We sell 1:10 model cars and radio gear under our own brand, made for us under contract. We need a standard-size steering servo: digital, with metal gears.

1. Volume: 50,000 a year. Aim: 11 US dollars each ex works, with tooling paid separately.
2. Torque: 1.47 N m at stall on 6 V, which is 7.5 kg on a 20 mm arm, and 1.67 N m on 7.4 V. The link pulls no higher than the end of the shaft.
3. Speed: 261 degrees a second at 6 V without load. Travel: 180 degrees.
4. Free play at the arm: 1 degree at most.
5. Fit: our cars leave 41 mm between two mounting posts and 22 mm across. There is room for 30 mm below the mounting face and 18 mm above it, shaft included.
6. Mounting: four open-ended holes at 49.5 x 10 mm, 4.4 to 4.8 mm across, for the usual rubber bushes. The shaft stands on the centre line, 14.65 mm from the nearer pair.
7. Arms: 25-tooth spline, 5.9 mm across, with an M3 screw.
8. Lead: leaves at the shaft end through a slot in the post, 10 mm wide, that starts 16 mm below the mounting face. It reaches a receiver 150 mm away and has a three-way socket at 2.54 mm pitch.
9. Supply and signal: 5 to 7.4 V from the receiver, and 1 to 2 ms pulses every 20 ms.
10. Mass: 65 g at most.
11. Water: runs in wet grass and puddle spray. It need not work under water.
12. Abuse: jammed wheels are common. It holds full torque for 2 s and must not burn out if left jammed. The car's linkage has its own spring link for crashes.
13. Service: opens with an ordinary cross-head screwdriver.
14. Branding: a place on top for a mark of at least 8 x 5 mm that we can change without new tooling.

**Design reasoning**

Heights count from the base of the servo. Lengths count from its middle, positive toward the shaft.

**Motor and ratio**

1. The worst load is stall at 7.4 V: 1.67 N m, or 1.67 / 0.020 = 83.5 N on the 20 mm arm.
2. The motor is an iron-core brushed type, 17 mm across and 18 mm long. A coreless or brushless motor would respond faster, but the 11 dollar aim rules it out.
3. On 6 V it gives 0.0104 N m at stall and 9,700 rpm free. I assume 65% gear efficiency. Torque then needs at least 1.47 / (0.0104 x 0.65) = 217:1. Speed allows at most 9,700 x 6 / 261 = 223:1. I choose 220.8:1.

**Getting 220:1 into 20 mm of width**

4. The last mesh is 10:27 at module 0.6. Its wheel is 17.0 mm across, which leaves about 1.2 mm of case wall after running room. Three meshes would leave 82:1 for the other two, about 9:1 each. A 90-tooth wheel at module 0.3 is 27 mm across and does not fit. So there are four meshes: 10:52, 12:51, 10:37 and 10:27.
5. Gears 1 and 3 share a middle pin at x = -1, and gear 2 runs on an outer pin 9.45 mm away. Its 15.7 mm wheel lets that pin stand at most 0.9 mm off the centre line. Toward the shaft, the output gear is in the way. The pin therefore lands at x = -10.45, almost over the motor shaft at -10.3. A moulded hood covers the motor pinion and carries the pin's foot, and gear 2 has a hollow hub that fits over the hood.

**Teeth that must survive a jammed wheel**

6. The last mesh carries 1.67 / 0.0081 = 206 N. Over a 5 mm face, with a form factor of about 0.3, the brass roots see 206 / (5 x 0.6 x 0.3) = 229 MPa. Hard-drawn CW617N yields at roughly 220 to 350 MPa by temper, so the softer tempers would yield; the change this gear needs is under the weak spots. This mesh has a 25 degree pressure angle for thicker roots.
7. The output gear is brass because it also needs a spline, thread, slot and bearing seat cut into it. Steel would carry the tooth flanks better but costs more to cut.
8. The third wheel and the three compound-gear pinions are case-hardened 16MnCr5. The two fast wheels are hard-anodised 7075, which is light and loaded far less. The motor pinion is toughened 42CrMo4.
9. Each compound gear is a wheel pressed on a pinion. In one piece, the hob would run into the wheel before it finished the pinion.

**Holding the shaft against the arm**

10. Two ball bearings stand 10.05 mm apart. The upper one (6 x 10 x 2.5) sits in the roof. The lower one (5 x 11 x 3) sits inside the output gear, on a hollow post of the case. A bearing below the gear would add its own height.
11. With the pull at the shaft's end, the upper bearing takes 83.5 x 16.5 / 10.05 + 227 x 3 / 10.05 = 205 N. Its static rating is about 218 N. The lower one takes about 215 N of 280.

**Knowing and limiting the angle**

12. A potentiometer under the output gear reads the shaft itself, through the hollow post. A sensor on the motor would not know the angle at switch-on.
13. A nylon key grips the sensor's flats without play, but lets its shaft slide, so only the bearings take thrust.
14. The controller stops at 90 degrees each way. At 95 degrees a steel pin meets blocks in the top case with 1.67 / 0.0059 = 283 N. The car has its own spring link, so there is no clutch.

**A case that opens but keeps spray out**

15. The case is three mouldings in PA6-GF30. A machined aluminium middle would shed heat better, but it adds machining cost and mass. The middle moulding carries a gear deck, with motor, sensor and board below it and gears above. A two-part case would need that deck as a separate plate.
16. Four 2 x 28 cross-recess screws clamp all three and reach 5.1 mm into the top case.
17. Both seams have a 0.6 mm cord in a 0.45 mm groove, squeezed 25%. O-rings seal the shaft and the screws, and a rubber grommet seals the lead.
18. The brand mark is a 9.8 x 6.6 mm film label in a recess. Moulded lettering would need a tool change.

**Board and wires**

19. The board lies against the motor's end and is soldered to its terminals. It measures motor current. After 3 s of stall it must fall back to 0.7 A, which leaves 0.7² x 2.73 = 1.3 W in the winding.
20. The flat 22 AWG lead runs about 180 mm from case to socket. Three sensor wires have a loop, so the board can be lifted out for soldering.

**Making, at 50,000 a year**

- Case parts and sensor key: injection moulded. The middle case is cored from both ends.
- Gears: turned and hobbed. Steel compound-gear parts are then case-hardened and ground at their fits.
- Output gear: also milled, reamed and broached. The spline runs out into a neck.
- Pin seats: turned brass, knurled.
- Grommet: compression moulded. Label: die cut. Board: two-layer FR4 with its parts on one side.
- Bought: motor, potentiometer, bearings, pins, seals, screws, plug and contacts.

**Assembly**

1. Press the lower pin seat into the middle case. Screw in the potentiometer, set to centre.
2. Press the pinion on the motor with its shaft backed at the tail. Fit the motor from below and its two screws from above.
3. Seat the grommet with the lead through it. Lay in the board, already wired, and solder the motor.
4. Press each wheel on its pinion. Lower gear 1 and slide it 0.45 mm under the hood. Fit both pins, then gear 2.
5. Fit the output gear with its stop pin, key and lower bearing. Add gear 3, the upper bearing and the shaft O-ring, then grease.
6. Press the two upper pin seats into the top case. Lay in the seam seals, close the top and bottom, drive the four screws with their O-rings and stick on the label.

For service, the same four screws free both covers.

**Check against the brief** (its limits in brackets)

1. Cost: not costed; quotes are needed. The brushed motor and moulded case serve it; the hardened steel output gear that is needed will add cost.
2. Torque: 0.0104 x 220.8 x 0.65 = 1.49 N m at 6 V. At 7.4 V the current is limited to 2.33 A for 1.67 N m. The first is 0.02 N m over on an assumed efficiency, and a winding 5 K warmer loses it: not shown. The motor needs more stall torque; to be tested.
3. Speed: 9,700 x 6 / 220.8 = 263.6 degrees a second, not shown until gear and seal drag, which may take the spare 1%, is worked out; to be tested. Travel: 180 degrees, met.
4. Play: about 0.8 degrees by estimate, wear still to be added; to be tested.
5. Fit: 40.7 x 20 mm between the posts (41 x 22), 26.5 mm below the mounting face (30) and 16.1 above (18). Met.
6. Mounting: 49.5 x 10 mm, holes 4.6 mm (4.4 to 4.8), shaft at 14.65 mm. Met.
7. 25-tooth 5.9 mm spline and M3 thread: met.
8. Lead: about 180 mm (150), three-way 2.54 mm socket. The grommet is 7.4 mm wide (10) and its top lies 19.4 mm below the mounting face (16). Met.
9. Supply and signal: provided for; the controller's program is still to be written and tested.
10. Mass: the design figure is 52 g, but my sum of the pieces is nearer 56 g. Both meet 65 g; weigh the samples.
11. Water: to be tested.
12. Jamming: 3 s planned; depends on the program, to be tested. The winding's temperature at 1.3 W must be worked out first.
13. Service: four cross-recess screws, met.
14. Label: 9.8 x 6.6 mm (8 x 5), met.

**Weak spots still open**

- The brass flanks see an estimated 1,080 MPa at stall and will bed in: brass flows from about 1.8 x 350 = 630 MPa at best. The gear must change to hardened steel.
- An arm shorter than about 18 mm overloads the upper bearing at stall. The buyer must be asked to rule it out.
- The second wheel's press fit may hold only 1.3 times its stall torque when loose and warm. It needs retaining compound.
- The middle pin bends at an estimated 610 MPa. Its 60 HRC steel yields near 2,000, but fatigue is yet to be calculated.

design.py (build123d, millimetres) builds the pieces and their assembly, and ends with product, the parts list, where each made piece names the folder of its shop programs. Its other words: bodies: what moves as one, the first standing still; joins: how the copies of a body hold; joints: a tree, each at 0 in the pose drawn; couples: gears, screws, belts and cables; cables: drawn only; order: each copy with the way it comes from, and how far; show: about six seconds of the product at work; yearly: how many are made in a year; spec: the ratings, loads, sizes and flows of such a product; drives: what moves each axis; tools: tool points with their payload. Part 1 of 2:

FILE: design.py
"""Standard-size digital servo, 15 kg cm: a three-part case, a four-mesh metal gear train, motor, potentiometer and control board."""
import functools
import math
from collections import namedtuple

from build123d import *


# Case. Heights count from the base; the three mouldings share that origin.
LENGTH, WIDTH, HEIGHT = 40.7, 20, 39.4  # standard-size servo bay
CORNER_R, DRAFT = 0.6, 0.5
LOWER_SEAM, UPPER_SEAM, SEAM_BREAK = 3.2, 24.4, 0.1
INNER_R = 0.4  # where a wall meets a floor inside
SCREW_X, SCREW_Y = 17.65, 7.3
SCREW_D, SCREW_L, SCREW_THREAD, SCREW_HEAD_D, SCREW_HEAD_H = 2, 28, 8, 3.6, 1.3
SCREW_HOLE, SCREW_PILOT, PILOT_TOP, COLUMN_R = 2.1, 1.7, 34, 1.9
SEAL_CORD, SEAL_INSET, SEAL_R, GROOVE_W, GROOVE_H = 0.6, 0.95, 1.2, 0.75, 0.45  # squeezed 25%, groove 84% full
LOWER_LIP_T, LOWER_LIP_H, UPPER_LIP_T, UPPER_LIP_H, LIP_PLAY = 0.8, 0.8, 0.9, 1.9, 0.05  # the upper lips clock the top case before it reaches the gear pins
BREAK, LEAD_IN = 0.15, 0.3

# Ears: standard servo mounting pattern, 49.5 x 10
EAR_SPAN, EAR_Z, EAR_T, EAR_R = 55, 26.5, 2.5, 0.8
EAR_PITCH_X, EAR_PITCH_Y, EAR_HOLE, EAR_SLOT = 49.5, 10, 4.6, 2.8
RIB_SPAN, RIB_W, RIB_H = 48, 1.8, 1
EAR_TOP = EAR_Z + EAR_T

# Roof: half outlines, mirrored about the centre line
TAIL_Z, WING_Z, PANEL_Z, PLATE_Z = 35.3, 36.2, 37, 37.3
WING_X, PANEL_X, PANEL_Y = -13.8, -17.9, 4.15
KEEL_TAIL, KEEL_NOSE = (WING_X, 6.85), (-1.1, 4.9)  # the line on which the scales end
SCALES = [(-15.4, WING_X, 36.65), (-10.3, -8, 36.8), (-6.2, -4.3, PANEL_Z)]  # x at the panel, x at the keel, height
TAIL_STEPS = [([(-21, 5.4), (-15.7, 7.7), (WING_X, 7.7)], 35.7), ([(-21, 4.2), KEEL_TAIL, KEEL_NOSE], 36.5)]
PLATE_OUTLINE, PLATE_FLANK = [(-3.5, 0), (-1.4, 5.1), (5.3, 11.5), (22, 11.5)], 18
EDGE_Y, PLATE_SLOPE, TAIL_SLOPE, END_SLOPE = 8.3, 40, 35, 48  # where the long chamfers start; degrees below level
CORNER_CUT, FACET_CUT, FACET_SLOPE, END_BLEND = 1.5, 3.9, 45, 2
NOTCH_X, NOTCH_PITCH, NOTCH_W, NOTCHES = -5, 4, 1.9, 3
LABEL_X, LABEL_L, LABEL_W, LABEL_R, LABEL_T, LABEL_PLAY = -10.4, 9.8, 6.6, 0.5, 0.15, 0.1
HEX_Z = 38.4
LOWER_HEX, UPPER_HEX = (8.4, 7.1), (5.85, 5)  # corner radius at the foot and at the top

# Gear train, 220.8 : 1
# Pairs are (pinion, wheel). Topping is turned off the tips, in modules, and leaves each a land of 0.4 module or more.
# Thinning comes off each gear's teeth, in mm; the first two meshes leave room for the anodising. With the pins' and bearings' play the output has 0.8 degrees.
Mesh = namedtuple("Mesh", "module teeth shift topping thinning face angle")
MESH_1 = Mesh(0.3, (10, 52), (0.4, -0.4), (0.2, 0), 0.035, 1.2, 20)
MESH_2 = Mesh(0.3, (12, 51), (0.4, -0.4), (0.15, 0), 0.035, 1.5, 20)
MESH_3 = Mesh(0.4, (10, 37), (0.4, -0.275), (0.1, 0.1), 0.015, 2.2, 20)
MESH_4 = Mesh(0.6, (10, 27), (0.2, -0.2), (0.1, 0.1), 0.015, 5, 25)  # 206 N at stall: 230 MPa in the roots of the brass teeth
Gear = namedtuple("Gear", "module teeth shift topping thinning angle")


def centres(mesh):
    return mesh.module * (sum(mesh.teeth) / 2 + sum(mesh.shift))


def ratio(mesh):
    return mesh.teeth[1] / mesh.teeth[0]


def pinion_teeth(mesh):
    return Gear(mesh.module, mesh.teeth[0], mesh.shift[0], mesh.topping[0], mesh.thinning, mesh.angle)


def wheel_teeth(mesh):
    return Gear(mesh.module, mesh.teeth[1], mesh.shift[1], mesh.topping[1], mesh.thinning, mesh.angle)


def tip_r(gear):
    return gear.module * (gear.teeth / 2 + 1 + gear.shift - gear.topping)


OUTPUT_X = 10.1
MIDDLE_X = OUTPUT_X - centres(MESH_4)
OUTER_X = MIDDLE_X - centres(MESH_3)
MOTOR_X = MIDDLE_X - centres(MESH_1)
TRAVEL, STOP_ANGLE = 90, 95  # each way from centre: the controller's limit, and where the stop pin meets its block

# Gear stack
DECK_Z, DECK_T = 22.5, 1.3
DECK_UNDER = DECK_Z - DECK_T
PIN_D, MIDDLE_PIN_L, OUTER_PIN_L = 2, 14.8, 9.8  # needle rollers; the middle one bears 610 MPa at stall
PIN_BORE, SEAT_BORE, NOSE_BORE = PIN_D + 0.02, PIN_D + 0.01, PIN_D - 0.02  # running fit in the gears, slide fit in the seats, press fit in the hood
SEAT_D, SEAT_L, SEAT_BOSS_D, SEAT_PRESS, SEAT_PROUD = 4, 1.6, 6, 0.03, 0.1
END_FLOAT = 0.1  # at each end of each gear, and of the output shaft
PRESS, THRUST = 0.03, 0.15  # interference of a spigot; the third one stands out of its wheel
WHEEL_GAP = 0.5  # over the first wheel, which can float up by 0.2
BORE_1, BORE_2, BORE_3 = 3, 3.2, 4.6
PINION_1_FACE, PINION_2_FACE, PINION_3_FACE, MOTOR_PINION_FACE = 2.3, 2.9, 5.45, 1.8
WHEEL_2_H, WHEEL_2_HUB, WHEEL_2_CUP = 6.8, (9.6, 5.2, 6), (7.6, 4)  # hub: diameter and height of its step, and the diameter above; cup: diameter and depth
MOTOR_PINION_BORE = 1.48
SPIGOT_1, SPIGOT_2, SPIGOT_3 = MESH_1.face, WHEEL_2_H - WHEEL_2_CUP[1], MESH_3.face + THRUST
GEAR_1_Z = DECK_UNDER + SEAT_L + END_FLOAT
WHEEL_2_Z = GEAR_1_Z + MESH_1.face + WHEEL_GAP
GEAR_3_Z = GEAR_1_Z + SPIGOT_1 + PINION_1_FACE + END_FLOAT
ROOF_SEAT_Z = GEAR_3_Z + PINION_3_FACE + SPIGOT_3 + END_FLOAT

# Output gear, from the foot of its hub
OUTPUT_Z, OUTPUT_TOP = WHEEL_2_Z, 42.6
SPLINE_TEETH, SPLINE_D, SPLINE_ROOT_D, SPLINE_LAND, SPLINE_L, SPLINE_CHAMFER = 25, 5.9, 5.3, 0.08, 2.9, 0.25  # standard 25T servo spline: vee teeth
NECK_D, NECK_W = 5.25, 0.4  # the spline's broach runs out here
ARM_THREAD, ARM_THREAD_L, ARM_MOUTH, ARM_DRILL, ARM_DRILL_L = 3, 5, 3.5, 2.5, 6.5  # M3 arm screw
HUB_D, HUB_H, COLLAR_D = 14, 2, 6.6
# 685 and MR106, both open and so narrower than the shielded ones: bore, outside, width. Stall on a 20 mm arm asks 215 N of the lower one's 280 and 205 N of the upper one's 218
LOWER_BEARING, UPPER_BEARING, UPPER_BEARING_Z = (5, 11, 3), (6, 10, 2.5), 34.9
BEARING_PRESS, BEARING_PLAY = 0.005, 0.01  # only the lower outer ring is pressed, on the bench; the other rings slide, so that no press goes through the balls
RELIEF, RELIEF_STEP = 0.2, 1  # keeps a shoulder off the other ring
KEY_L, KEY_W, KEY_T, KEY_PRESS, GATE_FLAT = 8, 4, 2.2, 0.04, 0.2
JAW_L, JAW_T, JAW_PINCH = 5.2, 0.6, 0.04  # the key's jaws spring onto the sensor's flats: no play in turning, and 2 N slides them along
STOP_R, STOP_D, STOP_L, STOP_LEAD, STOP_HOLE, STOP_DEPTH = 5.9, 2, 6, 0.35, 1.99, 3.2  # ISO 8734 dowel
OUTPUT_H = OUTPUT_TOP - OUTPUT_Z
WHEEL_4_TOP = HUB_H + MESH_4.face
KEY_Z = LOWER_BEARING[2] + RELIEF
JOURNAL_D, BEARING_SEAT_D = UPPER_BEARING[0] - BEARING_PLAY, LOWER_BEARING[1] - BEARING_PRESS

# Inside the top case
TOP_WALL, TAIL_CEILING, WING_CEILING, CEILING = 1.3, 33.6, 34.7, 35.7
WING_VAULT = [(-18, 3.8), (-12.8, 3.8), (-12.8, 11), (21, 11)]
PLATE_VAULT = [(-17.3, 3.8), (-0.5, 3.8), (3.5, 7.6), (14, 7.6), (18.2, 3.4)]
BEARING_BOSS_D, POCKET_D, SHAFT_HOLE = 12.2, UPPER_BEARING[1] + 2 * BEARING_PLAY, 6.2
SHAFT_RING, GLAND_D, GLAND_TOP = (6, 0.8), 7.25, 38.4  # squeezed 21%, which the cord's tolerance needs at a slow 14 mm/s; the bearing's inner ring closes the gland
WHEEL_ROOM, BLOCK_GAP = 0.2, 0.3
BLOCK_X, BLOCK_Y, BLOCK_SETBACK = 3, 4.6, 0.2  # a stop block bears 283 N at stall, with 100 MPa in its sharpest corner
BLOCK_CORE, BLOCK_CORE_AT = (2.6, 1.6), (5.7, 7.7)  # keeps the side wall from sinking

# Inside the middle case
ROOM_R, ROOM_END, CRADLE_T, CRADLE_X, SEAT_FLOOR = 8.55, 18.85, 1.2, -5.3, 1
GEAR_1_ROOM, GEAR_1_WAY, GEAR_1_SHIFT = 8.2, 8.05, 0.45  # gear 1 is lowered this far off its axis, then slid under the hood
HOOD_D, HOOD_BORE, HOOD_T, NOSE_D, NOSE_DEPTH = 6.4, 4.5, 1.2, 4.1, 2.4
HOOD_CEILING, NOSE_TOP = WHEEL_2_Z, WHEEL_2_Z + WHEEL_2_CUP[1] - END_FLOAT
SHOULDER_D, PILOT_PLAY, BRACE_W, BRACE_TOP = 6.4, 0.02, 1.4, 24.2
SIDE_LIPS, END_LIPS = [(-15.4, -13.4), (4, 15.4)], [(1, -5, 5), (-1, 3, 5), (-1, -5, -3)]  # from and to, along the side or across that end
PEG_X, PEG_Y, PEG_D, PEG_L, PEG_HOLE, PEG_BOSS_D = -2.3, 5.6, 1.2, 1.3, 1.3, 2  # two pegs locate the board

# Motor and potentiometer
MOTOR_D, MOTOR_L, MOTOR_CAP_D, MOTOR_CAP, MOTOR_BOSS, MOTOR_TAIL = 17, 18, 16.4, 2, (5, 1.1), (4, 1)
MOTOR_SHAFT_D, MOTOR_SHAFT_L, MOTOR_SCREW_Y, MOTOR_SCREW, MOTOR_SCREW_HOLE = 1.5, 3.1, 5, (1.6, 3), 1.8
MOTOR_KEY_R, MOTOR_KEY_D, MOTOR_KEY_L, MOTOR_KEY_HOLE = 6, 1.5, 0.9, 1.55  # a peg of the deck clocks the motor, which then fits with one polarity only
TERMINAL_Y, TERMINAL = 5.8, (1.2, 0.3, 1.5)
POT_W, POT_H, POT_BUSH, POT_SHAFT_D, POT_FLATS, POT_WEDGE = 9.6, 4.6, (4.4, 0.6), 3, 1.8, 0.4
POT_END_ROOM = 0.3  # each way along the shaft, so that only the bearings take thrust
POT_LUG_Y, POT_LUG_W, POT_LUG_T, POT_SCREW, POT_PILOT = 6.8, 3.2, 0.8, (1.7, 5), 1.4
POT_PIN_Y, POT_PIN_PITCH, POT_PIN = 3.4, 2, (0.8, 0.3, 2)
POT_LUG_Z, POT_PILOT_L = DECK_UNDER - POT_H + POT_LUG_T, POT_SCREW[1] - POT_LUG_T + 0.5

# Bottom cover and board
FLOOR_T, COVER_DRAFT, COVER_CHAMFER, COVER_ROOM, COVER_BOSS_R = 1.2, 1, 0.2, (36.4, 15.7), 2.6
HEAD_SEAT_Z, HEAD_BORE, SCREW_RING, RING_SEAT = 1.5, 3.75, (2, 0.5), (3.15, 0.4)
LOWER_LIP, LEDGES, LEDGE_W, LEDGE_Y = (-3.9, 15.7), (-4.7, 6), 1.2, 6.9
MOTOR_END_ROOM, MOTOR_SIDE_ROOM = 0.4, 0.2  # rim and ledges keep clear of a long motor and the board on it, so that the cover seats on the seam alone
BOARD_T, BOARD_TAIL, BOARD_NOSE, BOARD_W, BOARD_CORNER, BOARD_HOLE, TERMINAL_HOLE = 0.8, -16, 17.9, 15.2, 20.8, 4.4, 1.7
LEAD_PAD_X, LEAD_PAD_PITCH, LEAD_HOLE, POT_PAD_Y, WIRE_HOLE = 14.9, 2.1, 1, 6.1, 0.8
BOARD_Z = LOWER_SEAM - BOARD_T

# Lead and plug
WIRE_D = 1.2
POT_WIRE_D, POT_WIRE_BEND, POT_WIRE_LOOP = 0.8, 2.6, -2
GROMMET_W, GROMMET_H, GROMMET_FLANGE, GROMMET_TAIL, GROMMET_SQUEEZE = 5.6, 3, 0.9, 3, 0.3  # the notch squeezes it onto the lead
PLUG_L, PLUG_W, PLUG_T, PLUG_PITCH = 14.2, 7.9, 2.7, 2.54  # JR servo socket
PLUG_GRIP, PLUG_WINDOW, PLUG_WAY, PLUG_MOUTH, PLUG_TONGUE = (5.6, 8.9, 3), (3.8, 7.6), 1.7, 1.3, (1.4, 1.8)
PLUG_NOSE = 0.3
PLUG_KEY = 0.5  # two bevels underneath let it go in one way only
CONTACT_X, CONTACT_L, CONTACT_W = 0.9, 11, 1.6
PLUG_X, PLUG_Y, LEAD_RUN, LEAD_SAG, LEAD_DRIFT = -6, 59, 60, (36, 2.4), 3.5
LEAD_Z = LOWER_SEAM + GROMMET_H / 2

UP = (Align.CENTER, Align.CENTER, Align.MIN)
DOWN = (Align.CENTER, Align.CENTER, Align.MAX)
SCREW_PLACES = [(x * SCREW_X, y * SCREW_Y) for x in (1, -1) for y in (1, -1)]
PEG_PLACES = [(PEG_X, side * PEG_Y) for side in (1, -1)]


def tan(degrees):
    return math.tan(math.radians(degrees))


def lean(height):
    """How far a drafted wall moves over that height."""
    return height * tan(DRAFT)


def level(z):
    return Plane.XY.offset(z)


FOOT_INSET = lean(UPPER_SEAM - LOWER_SEAM)  # the middle case narrows toward the cover
FOOT_ROOM = lean(DECK_UNDER - LOWER_SEAM)


def both_sides(half):
    """An outline from its half at +y, which runs toward +x."""
    return [(x, -y) for x, y in half if y] + half[::-1]


def keel(x):
    (x0, y0), (x1, y1) = KEEL_TAIL, KEEL_NOSE
    return x, y0 + (y1 - y0) * (x - x0) / (x1 - x0)


def slope(at, heading, degrees):
    """The plane through a point that falls toward a heading; its x runs level."""
    way = Vector(1, 0, 0).rotate(Axis.Z, heading)
    return Plane(at, x_dir=way.rotate(Axis.Z, 90), z_dir=way * tan(degrees) + Vector(0, 0, 1))


def room_plan(z, length, width, boss_r):
    """A room's outline, less the four screw columns."""
    with BuildSketch(level(z)) as plan:
        Rectangle(length, width)
        with GridLocations(2 * (SCREW_X + 2 * boss_r), 2 * (SCREW_Y + 2 * boss_r), 2, 2):
            RectangleRounded(6 * boss_r, 6 * boss_r, boss_r, mode=Mode.SUBTRACT)
    return plan.sketch


def groove_plan(z):
    with BuildSketch(level(z)) as plan:
        RectangleRounded(LENGTH - 2 * SEAL_INSET + GROOVE_W, WIDTH - 2 * SEAL_INSET + GROOVE_W, SEAL_R + GROOVE_W / 2)
        RectangleRounded(LENGTH - 2 * SEAL_INSET - GROOVE_W, WIDTH - 2 * SEAL_INSET - GROOVE_W, SEAL_R - GROOVE_W / 2, mode=Mode.SUBTRACT)
    return plan.sketch


def half_section(points):
    """The section of a turned piece, from (radius, height) points."""
    with BuildSketch(Plane.XZ) as section:
        with BuildLine():
            Polyline(*points, close=True)
        make_face()
    return section.sketch


def tooth_gaps(z, gear):
    """The gaps that a hob cuts: involute flanks, one tooth on +x. The root fillets are left out"""
    module, teeth, shift = gear.module, gear.teeth, gear.shift
    angle, pitch_r = math.radians(gear.angle), module * teeth / 2
    base_r, root_r, outer_r = pitch_r * math.cos(angle), pitch_r - module * (1.25 - shift), tip_r(gear) + 0.1 * module
    at_base = (module * (math.pi / 2 + 2 * shift * math.tan(angle)) - gear.thinning) / (2 * pitch_r) + math.tan(angle) - angle
    first_r = max(base_r, root_r)

    def flank(r, side):
        roll = math.acos(min(base_r / r, 1))
        turn = side * (math.pi / teeth - at_base + math.tan(roll) - roll)
        return r * math.cos(turn), r * math.sin(turn)

    with BuildSketch() as gap:
        with BuildLine():
            for side in (-1, 1):
                Spline(*[flank(first_r + (outer_r - first_r) * (k / 4) ** 1.5, side) for k in range(5)])
                if root_r < first_r:
                    Line(flank(root_r, side), flank(first_r, side))
            ThreePointArc(flank(root_r, -1), (root_r, 0), flank(root_r, 1))
            ThreePointArc(flank(outer_r, -1), (outer_r, 0), flank(outer_r, 1))
        make_face()
    with BuildSketch(level(z)) as gaps:
        with PolarLocations(0, teeth, start_angle=180 / teeth):
            add(gap.sketch)
    return gaps.sketch


def spline_outline():
    """The corners of the spline's section: the crest of each tooth, and the vee that follows it."""
    pitch, land = 360 / SPLINE_TEETH, math.degrees(SPLINE_LAND / SPLINE_D)
    tooth = [(SPLINE_D / 2, -land), (SPLINE_D / 2, land), (SPLINE_ROOT_D / 2, pitch / 2)]
    return [tuple(Vector(r, 0).rotate(Axis.Z, k * pitch + turn))[:2] for k in range(SPLINE_TEETH) for r, turn in tooth]


@functools.cache
def top_skin():
    """The outside of the top case, as one solid."""
    with BuildPart() as skin:
        # terraces of the roof
        with Locations((0, 0, UPPER_SEAM)):
            Box(EAR_SPAN + 2, WIDTH + 4, TAIL_Z - UPPER_SEAM, align=UP)
        wing = ([(WING_X, WIDTH / 2 + 1), (OUTPUT_X, WIDTH / 2 + 1)], WING_Z)
        scales = [([(-LENGTH / 2, PANEL_Y), (inner, PANEL_Y), keel(outer), KEEL_NOSE], z) for inner, outer, z in SCALES]
        for half, z in [wing, *TAIL_STEPS, *scales]:
            with BuildSketch(level(TAIL_Z)):
                Polygon(*both_sides(half), align=None)
            extrude(amount=z - TAIL_Z)
        with BuildSketch(level(WING_Z)):
            Polygon(*both_sides(PLATE_OUTLINE), align=None)
        extrude(amount=PLATE_Z - WING_Z, taper=PLATE_FLANK)
        with BuildSketch(level(TAIL_Z)):
            Polygon(*both_sides(PLATE_OUTLINE), align=None)
        extrude(amount=WING_Z - TAIL_Z)
        # sides, flush with the ears
        with BuildSketch(level(UPPER_SEAM)):
            RectangleRounded(EAR_SPAN, WIDTH, EAR_R)
        extrude(amount=HEIGHT - UPPER_SEAM, taper=DRAFT, mode=Mode.INTERSECT)
        # end walls below and above the ears
        with BuildSketch(level(UPPER_SEAM)):
            Rectangle(EAR_SPAN + 2, WIDTH + 2)
            RectangleRounded(LENGTH, WIDTH, CORNER_R, mode=Mode.SUBTRACT)
            Rectangle(LENGTH - 2 * CORNER_R, WIDTH + 2, mode=Mode.SUBTRACT)
        extrude(amount=EAR_Z - UPPER_SEAM, mode=Mode.SUBTRACT)
        with BuildPart(mode=Mode.SUBTRACT):
            with Locations((0, 0, EAR_TOP)):
                Box(EAR_SPAN + 2, WIDTH + 4, HEIGHT - EAR_TOP, align=UP)
            with BuildSketch(level(EAR_TOP)) as tower:
                Rectangle(LENGTH, WIDTH + 2)
                chamfer(tower.vertices(), CORNER_CUT + 1)
            extrude(amount=HEIGHT - EAR_TOP, taper=DRAFT, mode=Mode.SUBTRACT)
        # the sloping tail, blended into the end wall
        with Locations(slope((PANEL_X, 0, PANEL_Z), 180, END_SLOPE)):
            Box(WIDTH + 2, 9, 3, align=UP, mode=Mode.SUBTRACT)
        fillet(skin.edges().filter_by(Axis.Y).filter_by_position(Axis.Z, EAR_TOP + 1, TAIL_Z).sort_by(Axis.X)[0], END_BLEND)
        # long chamfers, notches and the corner facets
        facet_x = (LENGTH + WIDTH) / 2 - FACET_CUT - EDGE_Y
        tail_l = LENGTH / 2 + WING_X
        for side in (1, -1):
            with Locations(slope((0, side * EDGE_Y, PLATE_Z), side * 90, PLATE_SLOPE)):
                Box(LENGTH + 2, 6, 3, align=UP, mode=Mode.SUBTRACT)
            with Locations(slope((WING_X - tail_l, side * EDGE_Y, TAIL_Z), side * 90, TAIL_SLOPE)):
                Box(2 * tail_l, 3, 2, align=(Align.CENTER, Align.MAX, Align.MIN), mode=Mode.SUBTRACT)
            with Locations(slope((NOTCH_X, side * EDGE_Y, WING_Z), side * 90, PLATE_SLOPE)):
                with GridLocations(NOTCH_PITCH, 0, NOTCHES, 1):
                    Box(NOTCH_W, 5, 2, align=UP, mode=Mode.SUBTRACT)
            with Locations(slope((-facet_x, side * EDGE_Y, TAIL_Z), side * 135, FACET_SLOPE), slope((facet_x, side * EDGE_Y, PLATE_Z), side * 45, FACET_SLOPE)):
                Box(8, 6, 2, align=UP, mode=Mode.SUBTRACT)
        # two-level hexagonal boss
        for (foot, top), z0, z1, turn in ((LOWER_HEX, PLATE_Z, HEX_Z, 0), (UPPER_HEX, HEX_Z, HEIGHT, 30)):
            for radius, z in ((foot, z0), (top, z1)):
                with BuildSketch(level(z)):
                    with Locations((OUTPUT_X, 0)):
                        RegularPolygon(radius, 6, rotation=turn)
            loft(ruled=True)
        # label recess
        with BuildSketch(level(PANEL_Z)):
            with Locations((LABEL_X, 0)):
                RectangleRounded(LABEL_L + 2 * LABEL_PLAY, LABEL_W + 2 * LABEL_PLAY, LABEL_R + LABEL_PLAY)
        extrude(amount=-LABEL_T, mode=Mode.SUBTRACT)
        # ribs and open holes of the ears
        with BuildSketch(level(EAR_TOP)):
            RectangleRounded(RIB_SPAN, RIB_W, RIB_W / 3)
        extrude(amount=RIB_H, taper=5)
        with GridLocations(EAR_PITCH_X, EAR_PITCH_Y, 2, 2):
            with Locations((0, 0, EAR_Z)):
                Cone(EAR_HOLE / 2, EAR_HOLE / 2 + lean(2 * EAR_T), EAR_T, align=UP, mode=Mode.SUBTRACT)
            with Locations((0, 0, EAR_TOP)):
                Cone(EAR_HOLE / 2 - BREAK, EAR_HOLE / 2 + BREAK, 2 * BREAK, align=DOWN, mode=Mode.SUBTRACT)
        with BuildSketch(level(EAR_Z)):
            with GridLocations(EAR_SPAN, EAR_PITCH_Y, 2, 2):
                Rectangle(EAR_SPAN - EAR_PITCH_X, EAR_SLOT)
        extrude(amount=EAR_T, mode=Mode.SUBTRACT)
    return skin.part


def stop_blocks(foot):
    """Two blocks, tied to roof and side wall, that fill the corner between the third wheel and the bearing's way in; each is hollowed to the round of the stop pin."""
    stop, height = Vector(STOP_R, 0).rotate(Axis.Z, STOP_ANGLE) + Vector(OUTPUT_X, 0), CEILING - foot
    with BuildPart() as blocks:
        with BuildSketch(level(CEILING)):
            with Locations((BLOCK_X, BLOCK_Y)):
                Rectangle(stop.X - BLOCK_SETBACK - BLOCK_X, WIDTH / 2 - BLOCK_Y, align=(Align.MIN, Align.MIN))
            mirror(about=Plane.XZ)
        extrude(amount=-height, taper=DRAFT)
        for x, r in ((MIDDLE_X, tip_r(wheel_teeth(MESH_3)) + BLOCK_GAP), (OUTPUT_X, POCKET_D / 2 + LEAD_IN)):
            with Locations((x, 0, foot)):
                Cone(r + lean(height), r, height, align=UP, mode=Mode.SUBTRACT)
        with Locations((stop.X, stop.Y, foot), (stop.X, -stop.Y, foot)):
            Cone(STOP_D / 2 + lean(height), STOP_D / 2, UPPER_BEARING_Z - foot, align=UP, mode=Mode.SUBTRACT)
        with BuildSketch(level(foot)):
            with Locations(BLOCK_CORE_AT):
                SlotOverall(*BLOCK_CORE)
            mirror(about=Plane.XZ)
        extrude(amount=WING_CEILING - foot, taper=DRAFT, mode=Mode.SUBTRACT)
    return blocks.part


@functools.cache
def top_room():
    """The gear chamber, with its seats and pilot holes"""
    bearing_top, seat_foot = UPPER_BEARING_Z + UPPER_BEARING[2] + END_FLOAT, ROOF_SEAT_Z + SEAT_PROUD
    wheel_r, wheel_top = tip_r(wheel_teeth(MESH_4)) + WHEEL_ROOM, OUTPUT_Z + WHEEL_4_TOP + BLOCK_GAP
    with BuildPart() as room:
        extrude(room_plan(UPPER_SEAM, LENGTH - 2 * TOP_WALL, WIDTH - 2 * TOP_WALL, COLUMN_R), CEILING - UPPER_SEAM, taper=DRAFT)
        with Locations((OUTPUT_X, 0, UPPER_SEAM)):
            Cone(wheel_r + lean(wheel_top - UPPER_SEAM), wheel_r, wheel_top - UPPER_SEAM, align=UP)
        # the ceiling follows the terraces
        for vault, z in ((WING_VAULT, TAIL_CEILING), (PLATE_VAULT, WING_CEILING)):
            with BuildSketch(level(z)):
                Rectangle(LENGTH, WIDTH)
                Polygon(*both_sides(vault), align=None, mode=Mode.SUBTRACT)
            extrude(amount=CEILING - z, mode=Mode.SUBTRACT)
        # bosses for the bearing and the pin seats, and the end stops
        with Locations((OUTPUT_X, 0, UPPER_BEARING_Z)):
            Cylinder(BEARING_BOSS_D / 2, CEILING - UPPER_BEARING_Z, align=UP, mode=Mode.SUBTRACT)
        with Locations((MIDDLE_X, 0, seat_foot), (OUTER_X, 0, seat_foot)):
            Cylinder(SEAT_BOSS_D / 2, CEILING - seat_foot, align=UP, mode=Mode.SUBTRACT)
        add(stop_blocks(wheel_top), mode=Mode.SUBTRACT)
        # bearing pocket, O-ring gland and shaft hole
        with Locations((OUTPUT_X, 0, UPPER_BEARING_Z)):
            for d, top in ((POCKET_D, bearing_top), (UPPER_BEARING[1] - RELIEF_STEP, bearing_top + END_FLOAT), (GLAND_D, GLAND_TOP), (SHAFT_HOLE, HEIGHT)):
                Cylinder(d / 2, top - UPPER_BEARING_Z, align=UP)
            Cone(POCKET_D / 2 + LEAD_IN, POCKET_D / 2, LEAD_IN, align=UP)
        with Locations((OUTPUT_X, 0, bearing_top + END_FLOAT)):
            Cone(GLAND_D / 2 + RELIEF, GLAND_D / 2, RELIEF, align=UP)
        # pockets for the pin seats, with room for the middle pin's end
        with Locations((MIDDLE_X, 0, seat_foot), (OUTER_X, 0, seat_foot)):
            Cylinder(SEAT_D / 2, SEAT_L - SEAT_PROUD, align=UP)
            Cone(SEAT_D / 2 + BREAK, SEAT_D / 2, LEAD_IN, align=UP)
        with Locations((MIDDLE_X, 0, ROOF_SEAT_Z + SEAT_L)):
            Cylinder(PIN_D / 2 + RELIEF, RELIEF, align=UP)
        with Locations(*[(x, y, UPPER_SEAM) for x, y in SCREW_PLACES]):
            Cone(SCREW_PILOT / 2, SCREW_PILOT / 2 - lean(PILOT_TOP - UPPER_SEAM), PILOT_TOP - UPPER_SEAM, align=UP)
            Cone(SCREW_HOLE / 2, SCREW_PILOT / 2 - BREAK, 2 * LEAD_IN, align=UP)
    return room.part


def make_top_case():
    with BuildPart() as case:
        add(top_skin())
        add(top_room(), mode=Mode.SUBTRACT)
    return case.part


def peg(d, length):
    """Hangs from z = 0, with a lead-in at its tip."""
    with BuildPart() as part:
        Cylinder(d / 2, length, align=DOWN)
        chamfer(part.edges().sort_by(Axis.Z)[0], LEAD_IN)
    return part.part


@functools.cache
def middle_room():
    """What is cored from below: motor well, board room, pinion pocket and sensor seat"""
    depth = DECK_UNDER - LOWER_SEAM
    with BuildPart() as room:
        with BuildSketch(level(LOWER_SEAM)):
            add(room_plan(0, 2 * (ROOM_END + FOOT_ROOM), 2 * (ROOM_R + FOOT_ROOM), COLUMN_R))
            with Locations((MOTOR_X, 0)):
                Rectangle(LENGTH, WIDTH, align=(Align.MAX, Align.CENTER), mode=Mode.SUBTRACT)
                Circle(ROOM_R + FOOT_ROOM)
        extrude(amount=depth, taper=DRAFT)
        # the cradle wall closes the motor well and holds the board down
        with BuildPart(mode=Mode.SUBTRACT):
            with Locations((MOTOR_X, 0, LOWER_SEAM)):
                Cone(ROOM_R + CRADLE_T - FOOT_ROOM, ROOM_R + CRADLE_T, depth, align=UP)
            with BuildSketch(level(LOWER_SEAM)):
                with Locations((CRADLE_X + CRADLE_T - FOOT_ROOM, 0)):
                    Rectangle(LENGTH, WIDTH + 2, align=(Align.MAX, Align.CENTER))
            extrude(amount=depth, taper=-DRAFT)
            with BuildSketch(level(LOWER_SEAM)):
                with Locations((CRADLE_X + FOOT_ROOM, 0)):
                    Rectangle(2 * LENGTH, LENGTH, align=(Align.MAX, Align.CENTER))
            extrude(amount=depth, taper=DRAFT, mode=Mode.SUBTRACT)
            with Locations((MOTOR_X, 0, LOWER_SEAM)):
                Cone(ROOM_R + FOOT_ROOM, ROOM_R, depth, align=UP, mode=Mode.SUBTRACT)
        fillet(room.edges().group_by(Axis.Z)[-1], INNER_R)
        # a floor for the middle pin's seat, cut back for the motor, and ribs for the board's pegs
        with Locations((MIDDLE_X, 0, DECK_UNDER)):
            Cylinder(SEAT_BOSS_D / 2, SEAT_FLOOR, align=DOWN, mode=Mode.SUBTRACT)
        with Locations((MOTOR_X, 0, LOWER_SEAM)):
            Cone(ROOM_R + FOOT_ROOM, ROOM_R, depth, align=UP)
        with Locations(*[(x, y, LOWER_SEAM) for x, y in PEG_PLACES]):
            Cone(PEG_BOSS_D / 2, PEG_BOSS_D / 2 + FOOT_ROOM, depth, align=UP, mode=Mode.SUBTRACT)
        # potentiometer: screw bosses, pilot holes, bush seat and shaft hole
        with BuildSketch(level(DECK_UNDER)):
            with Locations(*[(OUTPUT_X, side * (POT_LUG_Y + POT_LUG_W / 2)) for side in (1, -1)]):
                SlotCenterToCenter(POT_LUG_W, POT_LUG_W + 0.4, rotation=90)
        extrude(amount=POT_LUG_Z - DECK_UNDER, taper=DRAFT, mode=Mode.SUBTRACT)
        with Locations((OUTPUT_X, POT_LUG_Y, POT_LUG_Z), (OUTPUT_X, -POT_LUG_Y, POT_LUG_Z)):
            Cone(POT_PILOT / 2, POT_PILOT / 2 - lean(POT_PILOT_L), POT_PILOT_L, align=UP)
        post_h = OUTPUT_Z + LOWER_BEARING[2] - SEAT_PROUD - DECK_UNDER
        with Locations((OUTPUT_X, 0, DECK_UNDER)):
            Cylinder(POT_BUSH[0] / 2 + PILOT_PLAY, POT_BUSH[1] + SEAT_PROUD, align=UP)
            Cone(POT_BUSH[0] / 2 + LEAD_IN, POT_BUSH[0] / 2, LEAD_IN, align=UP)
            Cone(POT_SHAFT_D / 2 + 0.1 + lean(post_h), POT_SHAFT_D / 2 + 0.1, post_h, align=UP)
        # motor: centring hole, pinion pocket and clocking peg
        with Locations((MOTOR_X, 0, DECK_UNDER)):
            Cylinder(MOTOR_BOSS[0] / 2 + PILOT_PLAY, DECK_T, align=UP)
            Cone(MOTOR_BOSS[0] / 2 + LEAD_IN, MOTOR_BOSS[0] / 2, LEAD_IN, align=UP)
            Cone(HOOD_BORE / 2 + lean(HOOD_CEILING - DECK_UNDER), HOOD_BORE / 2, HOOD_CEILING - DECK_UNDER, align=UP)
        with Locations((MOTOR_X - MOTOR_KEY_R, 0, DECK_UNDER)):
            add(peg(MOTOR_KEY_D, MOTOR_KEY_L), mode=Mode.SUBTRACT)
        # notch for the grommet
        with Locations((LENGTH / 2, 0, LOWER_SEAM)):
            Box(2 * (LENGTH / 2 - ROOM_END) + 1, GROMMET_W - GROMMET_SQUEEZE, GROMMET_H - GROMMET_SQUEEZE, align=UP)
    return room.part


def make_middle_case():
    lip_x, lip_y = (size / 2 - TOP_WALL - LIP_PLAY - UPPER_LIP_T / 2 for size in (LENGTH, WIDTH))
    waist = (LOWER_SEAM + UPPER_SEAM) / 2
    with BuildPart() as case:
        with BuildSketch(level(UPPER_SEAM)):
            RectangleRounded(LENGTH, WIDTH, CORNER_R)
        extrude(amount=LOWER_SEAM - UPPER_SEAM, taper=DRAFT)
        chamfer(case.edges().group_by(Axis.Z)[0] + case.edges().group_by(Axis.Z)[-1], SEAM_BREAK)
        # gear deck, seal groove and locating lips
        extrude(room_plan(DECK_Z, 2 * lip_x - UPPER_LIP_T, 2 * lip_y - UPPER_LIP_T, COLUMN_R), UPPER_SEAM - DECK_Z, mode=Mode.SUBTRACT)
        fillet(case.faces().filter_by(Plane.XY).sort_by(Axis.Z)[1].edges(), INNER_R)
        extrude(groove_plan(UPPER_SEAM), -GROOVE_H, mode=Mode.SUBTRACT)
        with BuildSketch(level(UPPER_SEAM)):
            for x0, x1 in SIDE_LIPS:
                with Locations(((x0 + x1) / 2, lip_y), ((x0 + x1) / 2, -lip_y)):
                    Rectangle(x1 - x0, UPPER_LIP_T)
            for end, y0, y1 in END_LIPS:
                with Locations((end * lip_x, (y0 + y1) / 2)):
                    Rectangle(UPPER_LIP_T, y1 - y0)
        extrude(amount=UPPER_LIP_H, taper=2 * DRAFT)
        chamfer([edge for edge in case.edges().group_by(Axis.Z)[-1] if abs(edge.center().X) > lip_x + UPPER_LIP_T / 4 or abs(edge.center().Y) > lip_y + UPPER_LIP_T / 4], LEAD_IN)
        # hood over the motor pinion, opened toward gear 1; its nose carries the outer pin
        hood_h = HOOD_CEILING + HOOD_T - DECK_Z
        with Locations((MOTOR_X, 0, DECK_Z)):
            Cone(HOOD_D / 2 + lean(hood_h), HOOD_D / 2, hood_h, align=UP)
        with Locations((MIDDLE_X, 0, DECK_Z)):
            Cone(GEAR_1_ROOM, GEAR_1_ROOM + lean(hood_h), hood_h, align=UP, mode=Mode.SUBTRACT)
        with BuildSketch(level(HOOD_CEILING)):
            with Locations((OUTER_X, 0)):
                Circle(NOSE_D / 2)
            with Locations((MIDDLE_X + GEAR_1_SHIFT, 0)):
                Circle(GEAR_1_WAY, mode=Mode.SUBTRACT)
        extrude(amount=NOSE_TOP - HOOD_CEILING, taper=DRAFT)
        with Locations((OUTER_X, 0, NOSE_TOP)):
            Cylinder(NOSE_BORE / 2, NOSE_DEPTH, align=DOWN, mode=Mode.SUBTRACT)
            Cone(NOSE_BORE / 2, NOSE_BORE / 2 + LEAD_IN, LEAD_IN, align=DOWN, mode=Mode.SUBTRACT)
        # boss for the middle pin's seat
        seat_top = DECK_UNDER + SEAT_L - SEAT_PROUD
        with Locations((MIDDLE_X, 0, seat_top)):
            Cylinder(SEAT_BOSS_D / 2, seat_top - DECK_Z, align=DOWN)
            Cylinder(SEAT_D / 2, seat_top - DECK_UNDER, align=DOWN, mode=Mode.SUBTRACT)
            Cone(SEAT_D / 2, SEAT_D / 2 + BREAK, LEAD_IN, align=DOWN, mode=Mode.SUBTRACT)
        # hollow post for the lower bearing; its shoulder has a scoop that lets gear 1 pass
        post_r, post_top = (LOWER_BEARING[0] - BEARING_PLAY) / 2, OUTPUT_Z + LOWER_BEARING[2] - SEAT_PROUD
        with BuildSketch(level(DECK_Z)):
            with Locations((OUTPUT_X, 0)):
                Circle(SHOULDER_D / 2)
            with Locations((MIDDLE_X + GEAR_1_SHIFT, 0)):
                Circle(GEAR_1_WAY, mode=Mode.SUBTRACT)
        extrude(amount=OUTPUT_Z - END_FLOAT - DECK_Z)
        with Locations((OUTPUT_X, 0, DECK_Z)):
            Cylinder(post_r, post_top - DECK_Z, align=UP)
        chamfer(case.edges().filter_by_position(Axis.Z, post_top - BREAK, post_top + BREAK).sort_by(Axis.X)[-1], LEAD_IN)
        # a brace from wall to wall takes the tooth force off the post's foot
        with BuildSketch(level(DECK_Z)):
            with Locations((OUTPUT_X, 0)):
                Rectangle(BRACE_W, 2 * lip_y)
        extrude(amount=BRACE_TOP - DECK_Z, taper=DRAFT)
        add(middle_room(), mode=Mode.SUBTRACT)
        with Locations(*[(x, y, LOWER_SEAM) for x, y in PEG_PLACES]):
            add(peg(PEG_D, PEG_L))
        # screw holes; the long ones are cored from both ends
        with Locations((MOTOR_X, MOTOR_SCREW_Y, DECK_UNDER), (MOTOR_X, -MOTOR_SCREW_Y, DECK_UNDER)):
            Cylinder(MOTOR_SCREW_HOLE / 2, DECK_T, align=UP, mode=Mode.SUBTRACT)
        with Locations(*[(x, y, waist) for x, y in SCREW_PLACES]):
            mouth = SCREW_HOLE / 2 + lean(waist - LOWER_SEAM)
            Cone(SCREW_HOLE / 2, mouth, waist - LOWER_SEAM, align=UP, mode=Mode.SUBTRACT)
            Cone(mouth, SCREW_HOLE / 2, waist - LOWER_SEAM, align=DOWN, mode=Mode.SUBTRACT)
    return case.part


def make_bottom_cover():
    lip_y = ROOM_R + FOOT_ROOM - LIP_PLAY - LOWER_LIP_T / 2
    with BuildPart() as cover:
        with BuildSketch(level(LOWER_SEAM)):
            RectangleRounded(LENGTH - 2 * FOOT_INSET, WIDTH - 2 * FOOT_INSET, CORNER_R)
        extrude(amount=-LOWER_SEAM, taper=COVER_DRAFT)
        chamfer(cover.edges().group_by(Axis.Z)[0], COVER_CHAMFER)
        # tray, seal groove, locating lips and ledges for the board
        extrude(room_plan(LOWER_SEAM, *COVER_ROOM, COVER_BOSS_R), FLOOR_T - LOWER_SEAM, taper=COVER_DRAFT, mode=Mode.SUBTRACT)
        fillet(cover.faces().filter_by(Plane.XY).sort_by(Axis.Z)[1].edges(), INNER_R)
        extrude(groove_plan(LOWER_SEAM), -GROOVE_H, mode=Mode.SUBTRACT)
        with BuildSketch(level(LOWER_SEAM)):
            with Locations((sum(LOWER_LIP) / 2, lip_y), (sum(LOWER_LIP) / 2, -lip_y)):
                Rectangle(LOWER_LIP[1] - LOWER_LIP[0], LOWER_LIP_T)
        extrude(amount=LOWER_LIP_H, taper=5)
        with BuildSketch(level(FLOOR_T)):
            with Locations(*[(x, side * (LEDGE_Y + LEDGE_W / 2)) for x in LEDGES for side in (1, -1)]):
                Rectangle(LEDGE_W, LEDGE_W)
        extrude(amount=BOARD_Z - MOTOR_END_ROOM - FLOOR_T, taper=COVER_DRAFT)
        # recess for the motor's brush cap
        with Locations((MOTOR_X, 0, LOWER_SEAM)):
            Cylinder(MOTOR_CAP_D / 2 + MOTOR_SIDE_ROOM, MOTOR_END_ROOM, align=DOWN, mode=Mode.SUBTRACT)
        # counterbores with O-ring seats
        with Locations(*SCREW_PLACES):
            for d, top in ((HEAD_BORE, HEAD_SEAT_Z), (RING_SEAT[0], HEAD_SEAT_Z + RING_SEAT[1]), (SCREW_HOLE, LOWER_SEAM)):
                Cylinder(d / 2, top, align=UP, mode=Mode.SUBTRACT)
    return cover.part


def bore_outline(d, length, lead=BREAK):
    """A through bore from the top down, with a lead-in at the top."""
    return [(d / 2 + lead, length), (d / 2, length - lead), (d / 2, 0)]


def plain_gear(gear, face, bore):
    with BuildPart() as part:
        revolve(half_section([(tip_r(gear), 0), (tip_r(gear), face), *bore_outline(bore, face)]), Axis.Z)
        extrude(tooth_gaps(0, gear), face, mode=Mode.SUBTRACT)
    return part.part


def pinion(mesh, face, bore, spigot):
    """Teeth from z = 0 up, and beyond them the spigot that is pressed into the wheel. The bore has a lead-in at each end."""
    gear, r, end = pinion_teeth(mesh), (bore + PRESS) / 2, face + spigot
    with BuildPart() as part:
        revolve(half_section([(PIN_BORE / 2, BREAK), (PIN_BORE / 2 + BREAK, 0), (tip_r(gear) - BREAK, 0), (tip_r(gear), BREAK), (tip_r(gear), face), (r, face),
                              (r, end - BREAK), (r - BREAK, end), (PIN_BORE / 2 + BREAK, end), (PIN_BORE / 2, end - BREAK)]), Axis.Z)
        extrude(tooth_gaps(0, gear), face, mode=Mode.SUBTRACT)
    return part.part


def make_motor_pinion():
    return plain_gear(pinion_teeth(MESH_1), MOTOR_PINION_FACE, MOTOR_PINION_BORE)


def make_first_wheel():
    return plain_gear(wheel_teeth(MESH_1), MESH_1.face, BORE_1)


def make_first_pinion():
    return pinion(MESH_2, PINION_1_FACE, BORE_1, SPIGOT_1)


def make_second_wheel():
    gear, face = wheel_teeth(MESH_2), MESH_2.face
    low_d, low_h, high_d = WHEEL_2_HUB
    with BuildPart() as part:
        revolve(half_section([(tip_r(gear), 0), (tip_r(gear), face), (low_d / 2, face), (low_d / 2, low_h), (high_d / 2, low_h), (high_d / 2, WHEEL_2_H), *bore_outline(BORE_2, WHEEL_2_H)]), Axis.Z)
        Cylinder(WHEEL_2_CUP[0] / 2, WHEEL_2_CUP[1], align=UP, mode=Mode.SUBTRACT)  # clears the hood
        extrude(tooth_gaps(0, gear), face, mode=Mode.SUBTRACT)
    return part.part


def make_second_pinion():
    return pinion(MESH_3, PINION_2_FACE, BORE_2, SPIGOT_2)


def make_third_wheel():
    return plain_gear(wheel_teeth(MESH_3), MESH_3.face, BORE_3)


def make_third_pinion():
    return pinion(MESH_4, PINION_3_FACE, BORE_3, SPIGOT_3)


def make_output_gear():
    gear, journal_r, spline_r = wheel_teeth(MESH_4), JOURNAL_D / 2, SPLINE_D / 2
    shoulder, spline_foot = UPPER_BEARING_Z - OUTPUT_Z, OUTPUT_H - SPLINE_L
    neck = spline_foot - NECK_W
    with BuildPart() as part:
        revolve(half_section([
            (0, 0), (HUB_D / 2, 0), (HUB_D / 2, HUB_H), (tip_r(gear), HUB_H), (tip_r(gear), WHEEL_4_TOP), (COLLAR_D / 2, WHEEL_4_TOP), (COLLAR_D / 2, shoulder),
            (journal_r, shoulder), (journal_r, neck - LEAD_IN), (journal_r - LEAD_IN, neck), (NECK_D / 2, neck), (NECK_D / 2, spline_foot), (spline_r, spline_foot),
            (spline_r, OUTPUT_H - SPLINE_CHAMFER), (spline_r - SPLINE_CHAMFER, OUTPUT_H), (0, OUTPUT_H)]), Axis.Z)
        extrude(tooth_gaps(HUB_H, gear), MESH_4.face, mode=Mode.SUBTRACT)
        with BuildSketch(level(spline_foot)):
            Circle(SPLINE_D)
            Polygon(*spline_outline(), align=None, mode=Mode.SUBTRACT)
        extrude(amount=SPLINE_L, mode=Mode.SUBTRACT)
        # thread for the arm screw
        with Locations((0, 0, OUTPUT_H)):
            Cylinder(ARM_THREAD / 2, ARM_THREAD_L, align=DOWN, mode=Mode.SUBTRACT)
            Cylinder(ARM_DRILL / 2, ARM_DRILL_L, align=DOWN, mode=Mode.SUBTRACT)
            Cone(0, ARM_MOUTH / 2, ARM_MOUTH / 2, align=DOWN, mode=Mode.SUBTRACT)
        with Locations((0, 0, OUTPUT_H - ARM_DRILL_L)):
            Cone(0, ARM_DRILL / 2, ARM_DRILL / 2 / tan(59), align=DOWN, mode=Mode.SUBTRACT)
        # seat for the lower bearing, slot for the sensor key, hole for the stop pin
        Cylinder(BEARING_SEAT_D / 2, LOWER_BEARING[2], align=UP, mode=Mode.SUBTRACT)
        Cone(BEARING_SEAT_D / 2 + LEAD_IN, BEARING_SEAT_D / 2, LEAD_IN, align=UP, mode=Mode.SUBTRACT)
        Cylinder((LOWER_BEARING[1] - RELIEF_STEP) / 2, KEY_Z, align=UP, mode=Mode.SUBTRACT)
        with BuildSketch(level(KEY_Z)):
            SlotOverall(KEY_L, KEY_W)
        extrude(amount=KEY_T, mode=Mode.SUBTRACT)
        with Locations((STOP_R, 0, WHEEL_4_TOP)):
            Cylinder(STOP_HOLE / 2, STOP_DEPTH, align=DOWN, mode=Mode.SUBTRACT)
    return part.part


def make_pin_seat():
    """The outside has a fine knurl that grips in the moulding, and is drawn plain"""
    r = (SEAT_D + SEAT_PRESS) / 2
    with BuildPart() as seat:
        revolve(half_section([(r - BREAK, 0), (r, BREAK), (r, SEAT_L - BREAK), (r - BREAK, SEAT_L), *bore_outline(SEAT_BORE, SEAT_L, LEAD_IN)]), Axis.Z)
    return seat.part


def make_sensor_key():
    """Two ends that are pressed into the gear's slot, and between them two jaws that stand free of its walls."""
    gap = POT_FLATS - JAW_PINCH
    with BuildPart() as key:
        with BuildSketch():
            SlotOverall(KEY_L + KEY_PRESS, KEY_W + KEY_PRESS)
            Rectangle(KEY_L - 2 * GATE_FLAT, KEY_L, mode=Mode.INTERSECT)  # flats, so that the gate's scar clears the slot
        extrude(amount=KEY_T)
        chamfer(key.faces().sort_by(Axis.Z)[-1].edges(), BREAK)
        with BuildSketch():
            with GridLocations(0, gap + 2 * JAW_T + KEY_W, 1, 2):
                RectangleRounded(JAW_L, KEY_W, LEAD_IN)
            RectangleRounded(JAW_L, gap, LEAD_IN)
        extrude(amount=KEY_T, mode=Mode.SUBTRACT)
        chamfer(key.faces().sort_by(Axis.Z)[0].inner_wires()[0].edges(), RELIEF)
    return key.part


def make_seam_seal():
    """A thin O-ring, as it lies in its groove, stretched by 3%"""
    with BuildPart() as seal:
        with BuildSketch(mode=Mode.PRIVATE) as plan:
            RectangleRounded(LENGTH - 2 * SEAL_INSET, WIDTH - 2 * SEAL_INSET, SEAL_R)
        with BuildSketch(Plane.YZ):
            with Locations((WIDTH / 2 - SEAL_INSET, 0)):
                Circle(SEAL_CORD / 2)
        sweep(path=plan.wire())
    return seal.part


GROMMET_X = ROOM_END + FOOT_ROOM  # inner face of the end wall
GROMMET_NECK = LENGTH / 2 - FOOT_INSET - GROMMET_X + 0.05


def lead_section(x):
    """The flat lead in the grommet: three rounds and the webs between them."""
    with BuildSketch(Plane.YZ.offset(x)) as section:
        with Locations((0, GROMMET_H / 2)):
            Rectangle(2 * WIRE_D, WIRE_D / 2)
            with GridLocations(WIRE_D, 0, 3, 1):
                Circle(WIRE_D / 2)
    return section.sketch

def make_grommet():
    """From the wall's inner face outward along x, flat underneath"""
    with BuildPart() as grommet:
        Box(GROMMET_NECK, GROMMET_W, GROMMET_H, align=(Align.MIN, Align.CENTER, Align.MIN))
        with Locations((-GROMMET_FLANGE / 2, 0, 0), (GROMMET_NECK + GROMMET_FLANGE / 2, 0, 0)):
            Box(GROMMET_FLANGE, GROMMET_W + 2 * GROMMET_FLANGE, GROMMET_H + GROMMET_FLANGE, align=UP)
        with BuildSketch(Plane.YZ.offset(GROMMET_NECK + GROMMET_FLANGE)):
            with Locations((0, GROMMET_H / 2)):
                RectangleRounded(GROMMET_W, GROMMET_H, WIRE_D / 2)
        extrude(amount=GROMMET_TAIL, taper=1.5)
        extrude(lead_section(0), LENGTH / 4, both=True, mode=Mode.SUBTRACT)
    return grommet.part


def make_label():
    with BuildPart() as label:
        with BuildSketch():
            RectangleRounded(LABEL_L, LABEL_W, LABEL_R)
        extrude(amount=LABEL_T)
    return label.part


BOARD_OUTLINE = both_sides([(BOARD_TAIL, BOARD_CORNER + BOARD_TAIL), (BOARD_W / 2 - BOARD_CORNER, BOARD_W / 2), (BOARD_CORNER - BOARD_W / 2, BOARD_W / 2), (BOARD_NOSE, BOARD_CORNER - BOARD_NOSE)])
MOTOR_PADS = [(MOTOR_X, side * TERMINAL_Y) for side in (1, -1)]
LEAD_PADS = [(LEAD_PAD_X, k * LEAD_PAD_PITCH) for k in (-1, 0, 1)]  # ground, supply, signal
POT_PADS = [(OUTPUT_X + k * POT_PIN_PITCH, POT_PAD_Y) for k in (-1, 0, 1)]  # 3.3 V, wiper, ground


def make_control_board():
    with BuildPart() as board:
        with BuildSketch():
            Polygon(*BOARD_OUTLINE, align=None)
            for places, d in (([(MOTOR_X, 0)], BOARD_HOLE), (PEG_PLACES, PEG_HOLE), (MOTOR_PADS, TERMINAL_HOLE), (LEAD_PADS, LEAD_HOLE), (POT_PADS, WIRE_HOLE)):
                with Locations(*places):
                    Circle(d / 2, mode=Mode.SUBTRACT)
        extrude(amount=BOARD_T)
    return board.part


def make_motor():
    """The front face lies on z = 0."""
    with BuildPart() as motor:
        Cylinder(MOTOR_D / 2, MOTOR_L - MOTOR_CAP, align=DOWN)
        fillet(motor.edges().sort_by(Axis.Z)[-1], 0.6)
        Cylinder(MOTOR_CAP_D / 2, MOTOR_L, align=DOWN)  # brush cap
        Cylinder(MOTOR_BOSS[0] / 2, MOTOR_BOSS[1], align=UP)
        with Locations((0, 0, -MOTOR_L)):
            Cylinder(MOTOR_TAIL[0] / 2, MOTOR_TAIL[1], align=DOWN)
            with Locations((0, TERMINAL_Y), (0, -TERMINAL_Y)):
                Box(*TERMINAL, align=DOWN)
        with Locations((0, 0, -MOTOR_L - MOTOR_TAIL[1])):
            Cylinder(MOTOR_SHAFT_D / 2 + 0.02, MOTOR_TAIL[1] + MOTOR_L + MOTOR_BOSS[1], align=UP, mode=Mode.SUBTRACT)  # the tail bearing is open
        with Locations((0, MOTOR_SCREW_Y), (0, -MOTOR_SCREW_Y)):
            Cylinder(MOTOR_SCREW[0] / 2, MOTOR_SCREW[1], align=DOWN, mode=Mode.SUBTRACT)
        with Locations((-MOTOR_KEY_R, 0)):
            Cylinder(MOTOR_KEY_HOLE / 2, MOTOR_KEY_L + LEAD_IN, align=DOWN, mode=Mode.SUBTRACT)
    return motor.part


def make_motor_shaft():
    with BuildPart() as shaft:
        with Locations((0, 0, MOTOR_SHAFT_L)):
            Cylinder(MOTOR_SHAFT_D / 2, MOTOR_SHAFT_L + MOTOR_L - END_FLOAT, align=DOWN)
        chamfer(shaft.edges().sort_by(Axis.Z)[-1], BREAK)
    return shaft.part


def make_potentiometer():
    """The face that seats under the deck lies on z = 0."""
    with BuildPart() as pot:
        Box(POT_W, POT_W, POT_H, align=DOWN)
        chamfer(pot.edges().filter_by(Axis.Z), 0.6)
        Cylinder(POT_BUSH[0] / 2, POT_BUSH[1], align=UP)
        with BuildSketch(level(-POT_H)):
            SlotCenterToCenter(2 * POT_LUG_Y, POT_LUG_W, rotation=90)
            with Locations((0, POT_LUG_Y), (0, -POT_LUG_Y)):
                Circle(POT_SCREW[0] / 2 + 0.05, mode=Mode.SUBTRACT)
        extrude(amount=POT_LUG_T)
        with Locations((0, POT_PIN_Y, -POT_H)):
            with GridLocations(POT_PIN_PITCH, 0, 3, 1):
                Box(*POT_PIN, align=DOWN)
        Cylinder(POT_SHAFT_D / 2 + 0.02, POT_H, mode=Mode.SUBTRACT)
    return pot.part


def make_potentiometer_shaft():
    """The flats end in a wedge, which turns the shaft into the key's jaws."""
    key_z = OUTPUT_Z + KEY_Z - DECK_UNDER
    top, flats_z = key_z + KEY_T - POT_END_ROOM, key_z - POT_END_ROOM
    with BuildPart() as shaft:
        with Locations((0, 0, top)):
            Cylinder(POT_SHAFT_D / 2, top + POT_H / 2 - END_FLOAT, align=DOWN)
        with Locations(*[(0, side * (POT_FLATS + POT_SHAFT_D) / 2, flats_z) for side in (1, -1)]):
            Box(POT_SHAFT_D, POT_SHAFT_D, top, align=UP, mode=Mode.SUBTRACT)
        chamfer(shaft.edges().group_by(Axis.Z)[-1].filter_by(Axis.X), POT_WEDGE)
    return shaft.part


def bearing_ring(size, outer):
    bore, outside, width = size
    parting_r = (bore + 0.35 * (outside - bore)) / 2
    with BuildPart() as ring:
        Cylinder(outside / 2 if outer else parting_r, width, align=UP)
        Cylinder(parting_r + 0.03 if outer else bore / 2, width, align=UP, mode=Mode.SUBTRACT)
        chamfer(ring.edges().filter_by(GeomType.CIRCLE).group_by(SortBy.RADIUS)[-1 if outer else 0], 0.1)
    return ring.part


def make_upper_bearing_outer():
    return bearing_ring(UPPER_BEARING, True)


def make_upper_bearing_inner():
    return bearing_ring(UPPER_BEARING, False)


def make_lower_bearing_outer():
    return bearing_ring(LOWER_BEARING, True)


def make_lower_bearing_inner():
    return bearing_ring(LOWER_BEARING, False)


def dowel(d, length):
    with BuildPart() as pin:
        Cylinder(d / 2, length, align=UP)
        chamfer(pin.edges().filter_by(GeomType.CIRCLE), BREAK)
    return pin.part


def make_middle_pin():
    return dowel(PIN_D, MIDDLE_PIN_L)


def make_outer_pin():
    return dowel(PIN_D, OUTER_PIN_L)


def make_stop_pin():
    with BuildPart() as pin:
        with Locations((0, 0, STOP_LEAD)):
            Cylinder(STOP_D / 2, STOP_L - STOP_LEAD, align=UP)
        fillet(pin.edges().sort_by(Axis.Z)[-1], BREAK)
        Cone(STOP_D / 2 - STOP_LEAD * tan(15), STOP_D / 2, STOP_LEAD, align=UP)
    return pin.part


def o_ring(bore, cord):
    with BuildPart() as ring:
        Torus((bore + cord) / 2, cord / 2)
    return ring.part


def make_shaft_o_ring():
    return o_ring(*SHAFT_RING)


def make_screw_o_ring():
    return o_ring(*SCREW_RING)


def pan_screw(d, length, head_d, head_h, point):
    with BuildPart() as screw:
        Cylinder(head_d / 2, head_h, align=UP)
        fillet(screw.edges().sort_by(Axis.Z)[-1], 0.45 * head_h)
        with BuildSketch(level(head_h)):
            Rectangle(0.55 * head_d, 0.14 * head_d)
            Rectangle(0.14 * head_d, 0.55 * head_d)
        extrude(amount=-0.6 * head_h, mode=Mode.SUBTRACT)
        Cylinder(d / 2, length - point, align=DOWN)
        with Locations((0, 0, -length)):
            Cone(d / 2 - 0.4 * point, d / 2, point, align=UP)
    return screw.part


def make_case_screw():
    return pan_screw(SCREW_D, SCREW_L, SCREW_HEAD_D, SCREW_HEAD_H, 0.8)


def make_motor_screw():
    return pan_screw(*MOTOR_SCREW, 3.2, 1.3, 0.2)


def make_sensor_screw():
    return pan_screw(*POT_SCREW, 3.2, 1.4, 1.3)


def make_plug_housing():
    """The mouths lie at x = 0, the lead leaves toward +x."""
    grip_l, grip_w, grip_t = PLUG_GRIP
    along = (Align.MIN, Align.CENTER, Align.CENTER)
    with BuildPart() as plug:
        Box(PLUG_L, PLUG_W, PLUG_T, align=along)
        chamfer(plug.edges().filter_by(Axis.X).group_by(Axis.Z)[0], PLUG_KEY)
        chamfer(plug.edges().filter_by(Axis.Z).group_by(Axis.X)[0], PLUG_NOSE)
        with Locations((PLUG_L - grip_l, 0, (PLUG_T - grip_t) / 2)):
            Box(grip_l, grip_w, grip_t, align=along)
        with Locations((PLUG_WINDOW[0], 0, PLUG_T / 2)):
            Box(PLUG_WINDOW[1] - PLUG_WINDOW[0], PLUG_W, PLUG_T - PLUG_WAY + 0.6, align=along, mode=Mode.SUBTRACT)
        with GridLocations(0, PLUG_PITCH, 1, 3):
            Box(CONTACT_X, PLUG_MOUTH, PLUG_MOUTH, align=along, mode=Mode.SUBTRACT)
            with Locations((CONTACT_X, 0, 0)):
                Box(PLUG_L, PLUG_WAY, PLUG_WAY, align=along, mode=Mode.SUBTRACT)
            with Locations((PLUG_WINDOW[1] - PLUG_TONGUE[1], 0, (PLUG_T + PLUG_WAY) / 4)):
                Box(PLUG_TONGUE[1], PLUG_TONGUE[0], (PLUG_T - PLUG_WAY) / 2, align=along)  # retaining tongues
    return plug.part


def make_plug_contact():
    along = (Align.MIN, Align.CENTER, Align.CENTER)
    with BuildPart() as contact:
        Box(CONTACT_L, CONTACT_W, CONTACT_W, align=along)
        with Locations((PLUG_WINDOW[0] - CONTACT_X + 0.3, 0, CONTACT_W / 2)):
            Box(PLUG_WINDOW[1] - PLUG_WINDOW[0] - PLUG_TONGUE[1] - 0.35, CONTACT_W, 0.7, align=along)  # the tongue latches behind this
        Box(CONTACT_L / 2, 0.64, 0.64, align=along, mode=Mode.SUBTRACT)  # takes a 0.64 square header pin
    return contact.part


OVER = (180, 0, 0)
PLUG_Z = PLUG_GRIP[2] - PLUG_T / 2
PLUG_PLACE = Location((PLUG_X, PLUG_Y, PLUG_Z))

if __name__ == "__main__":
    seat, seal, case_screw, screw_ring = make_pin_seat(), make_seam_seal(), make_case_screw(), make_screw_o_ring()
    motor_screw, sensor_screw, contact = make_motor_screw(), make_sensor_screw(), make_plug_contact()
    assembly = Compound(children=[
        Location((0, 0, 0)) * make_middle_case(),  # Middle case-1
        Location((0, 0, 0)) * make_top_case(),  # Top case-1
        Location((0, 0, 0)) * make_bottom_cover(),  # Bottom cover-1
        Location((LABEL_X, 0, PANEL_Z - LABEL_T)) * make_label(),  # Label-1
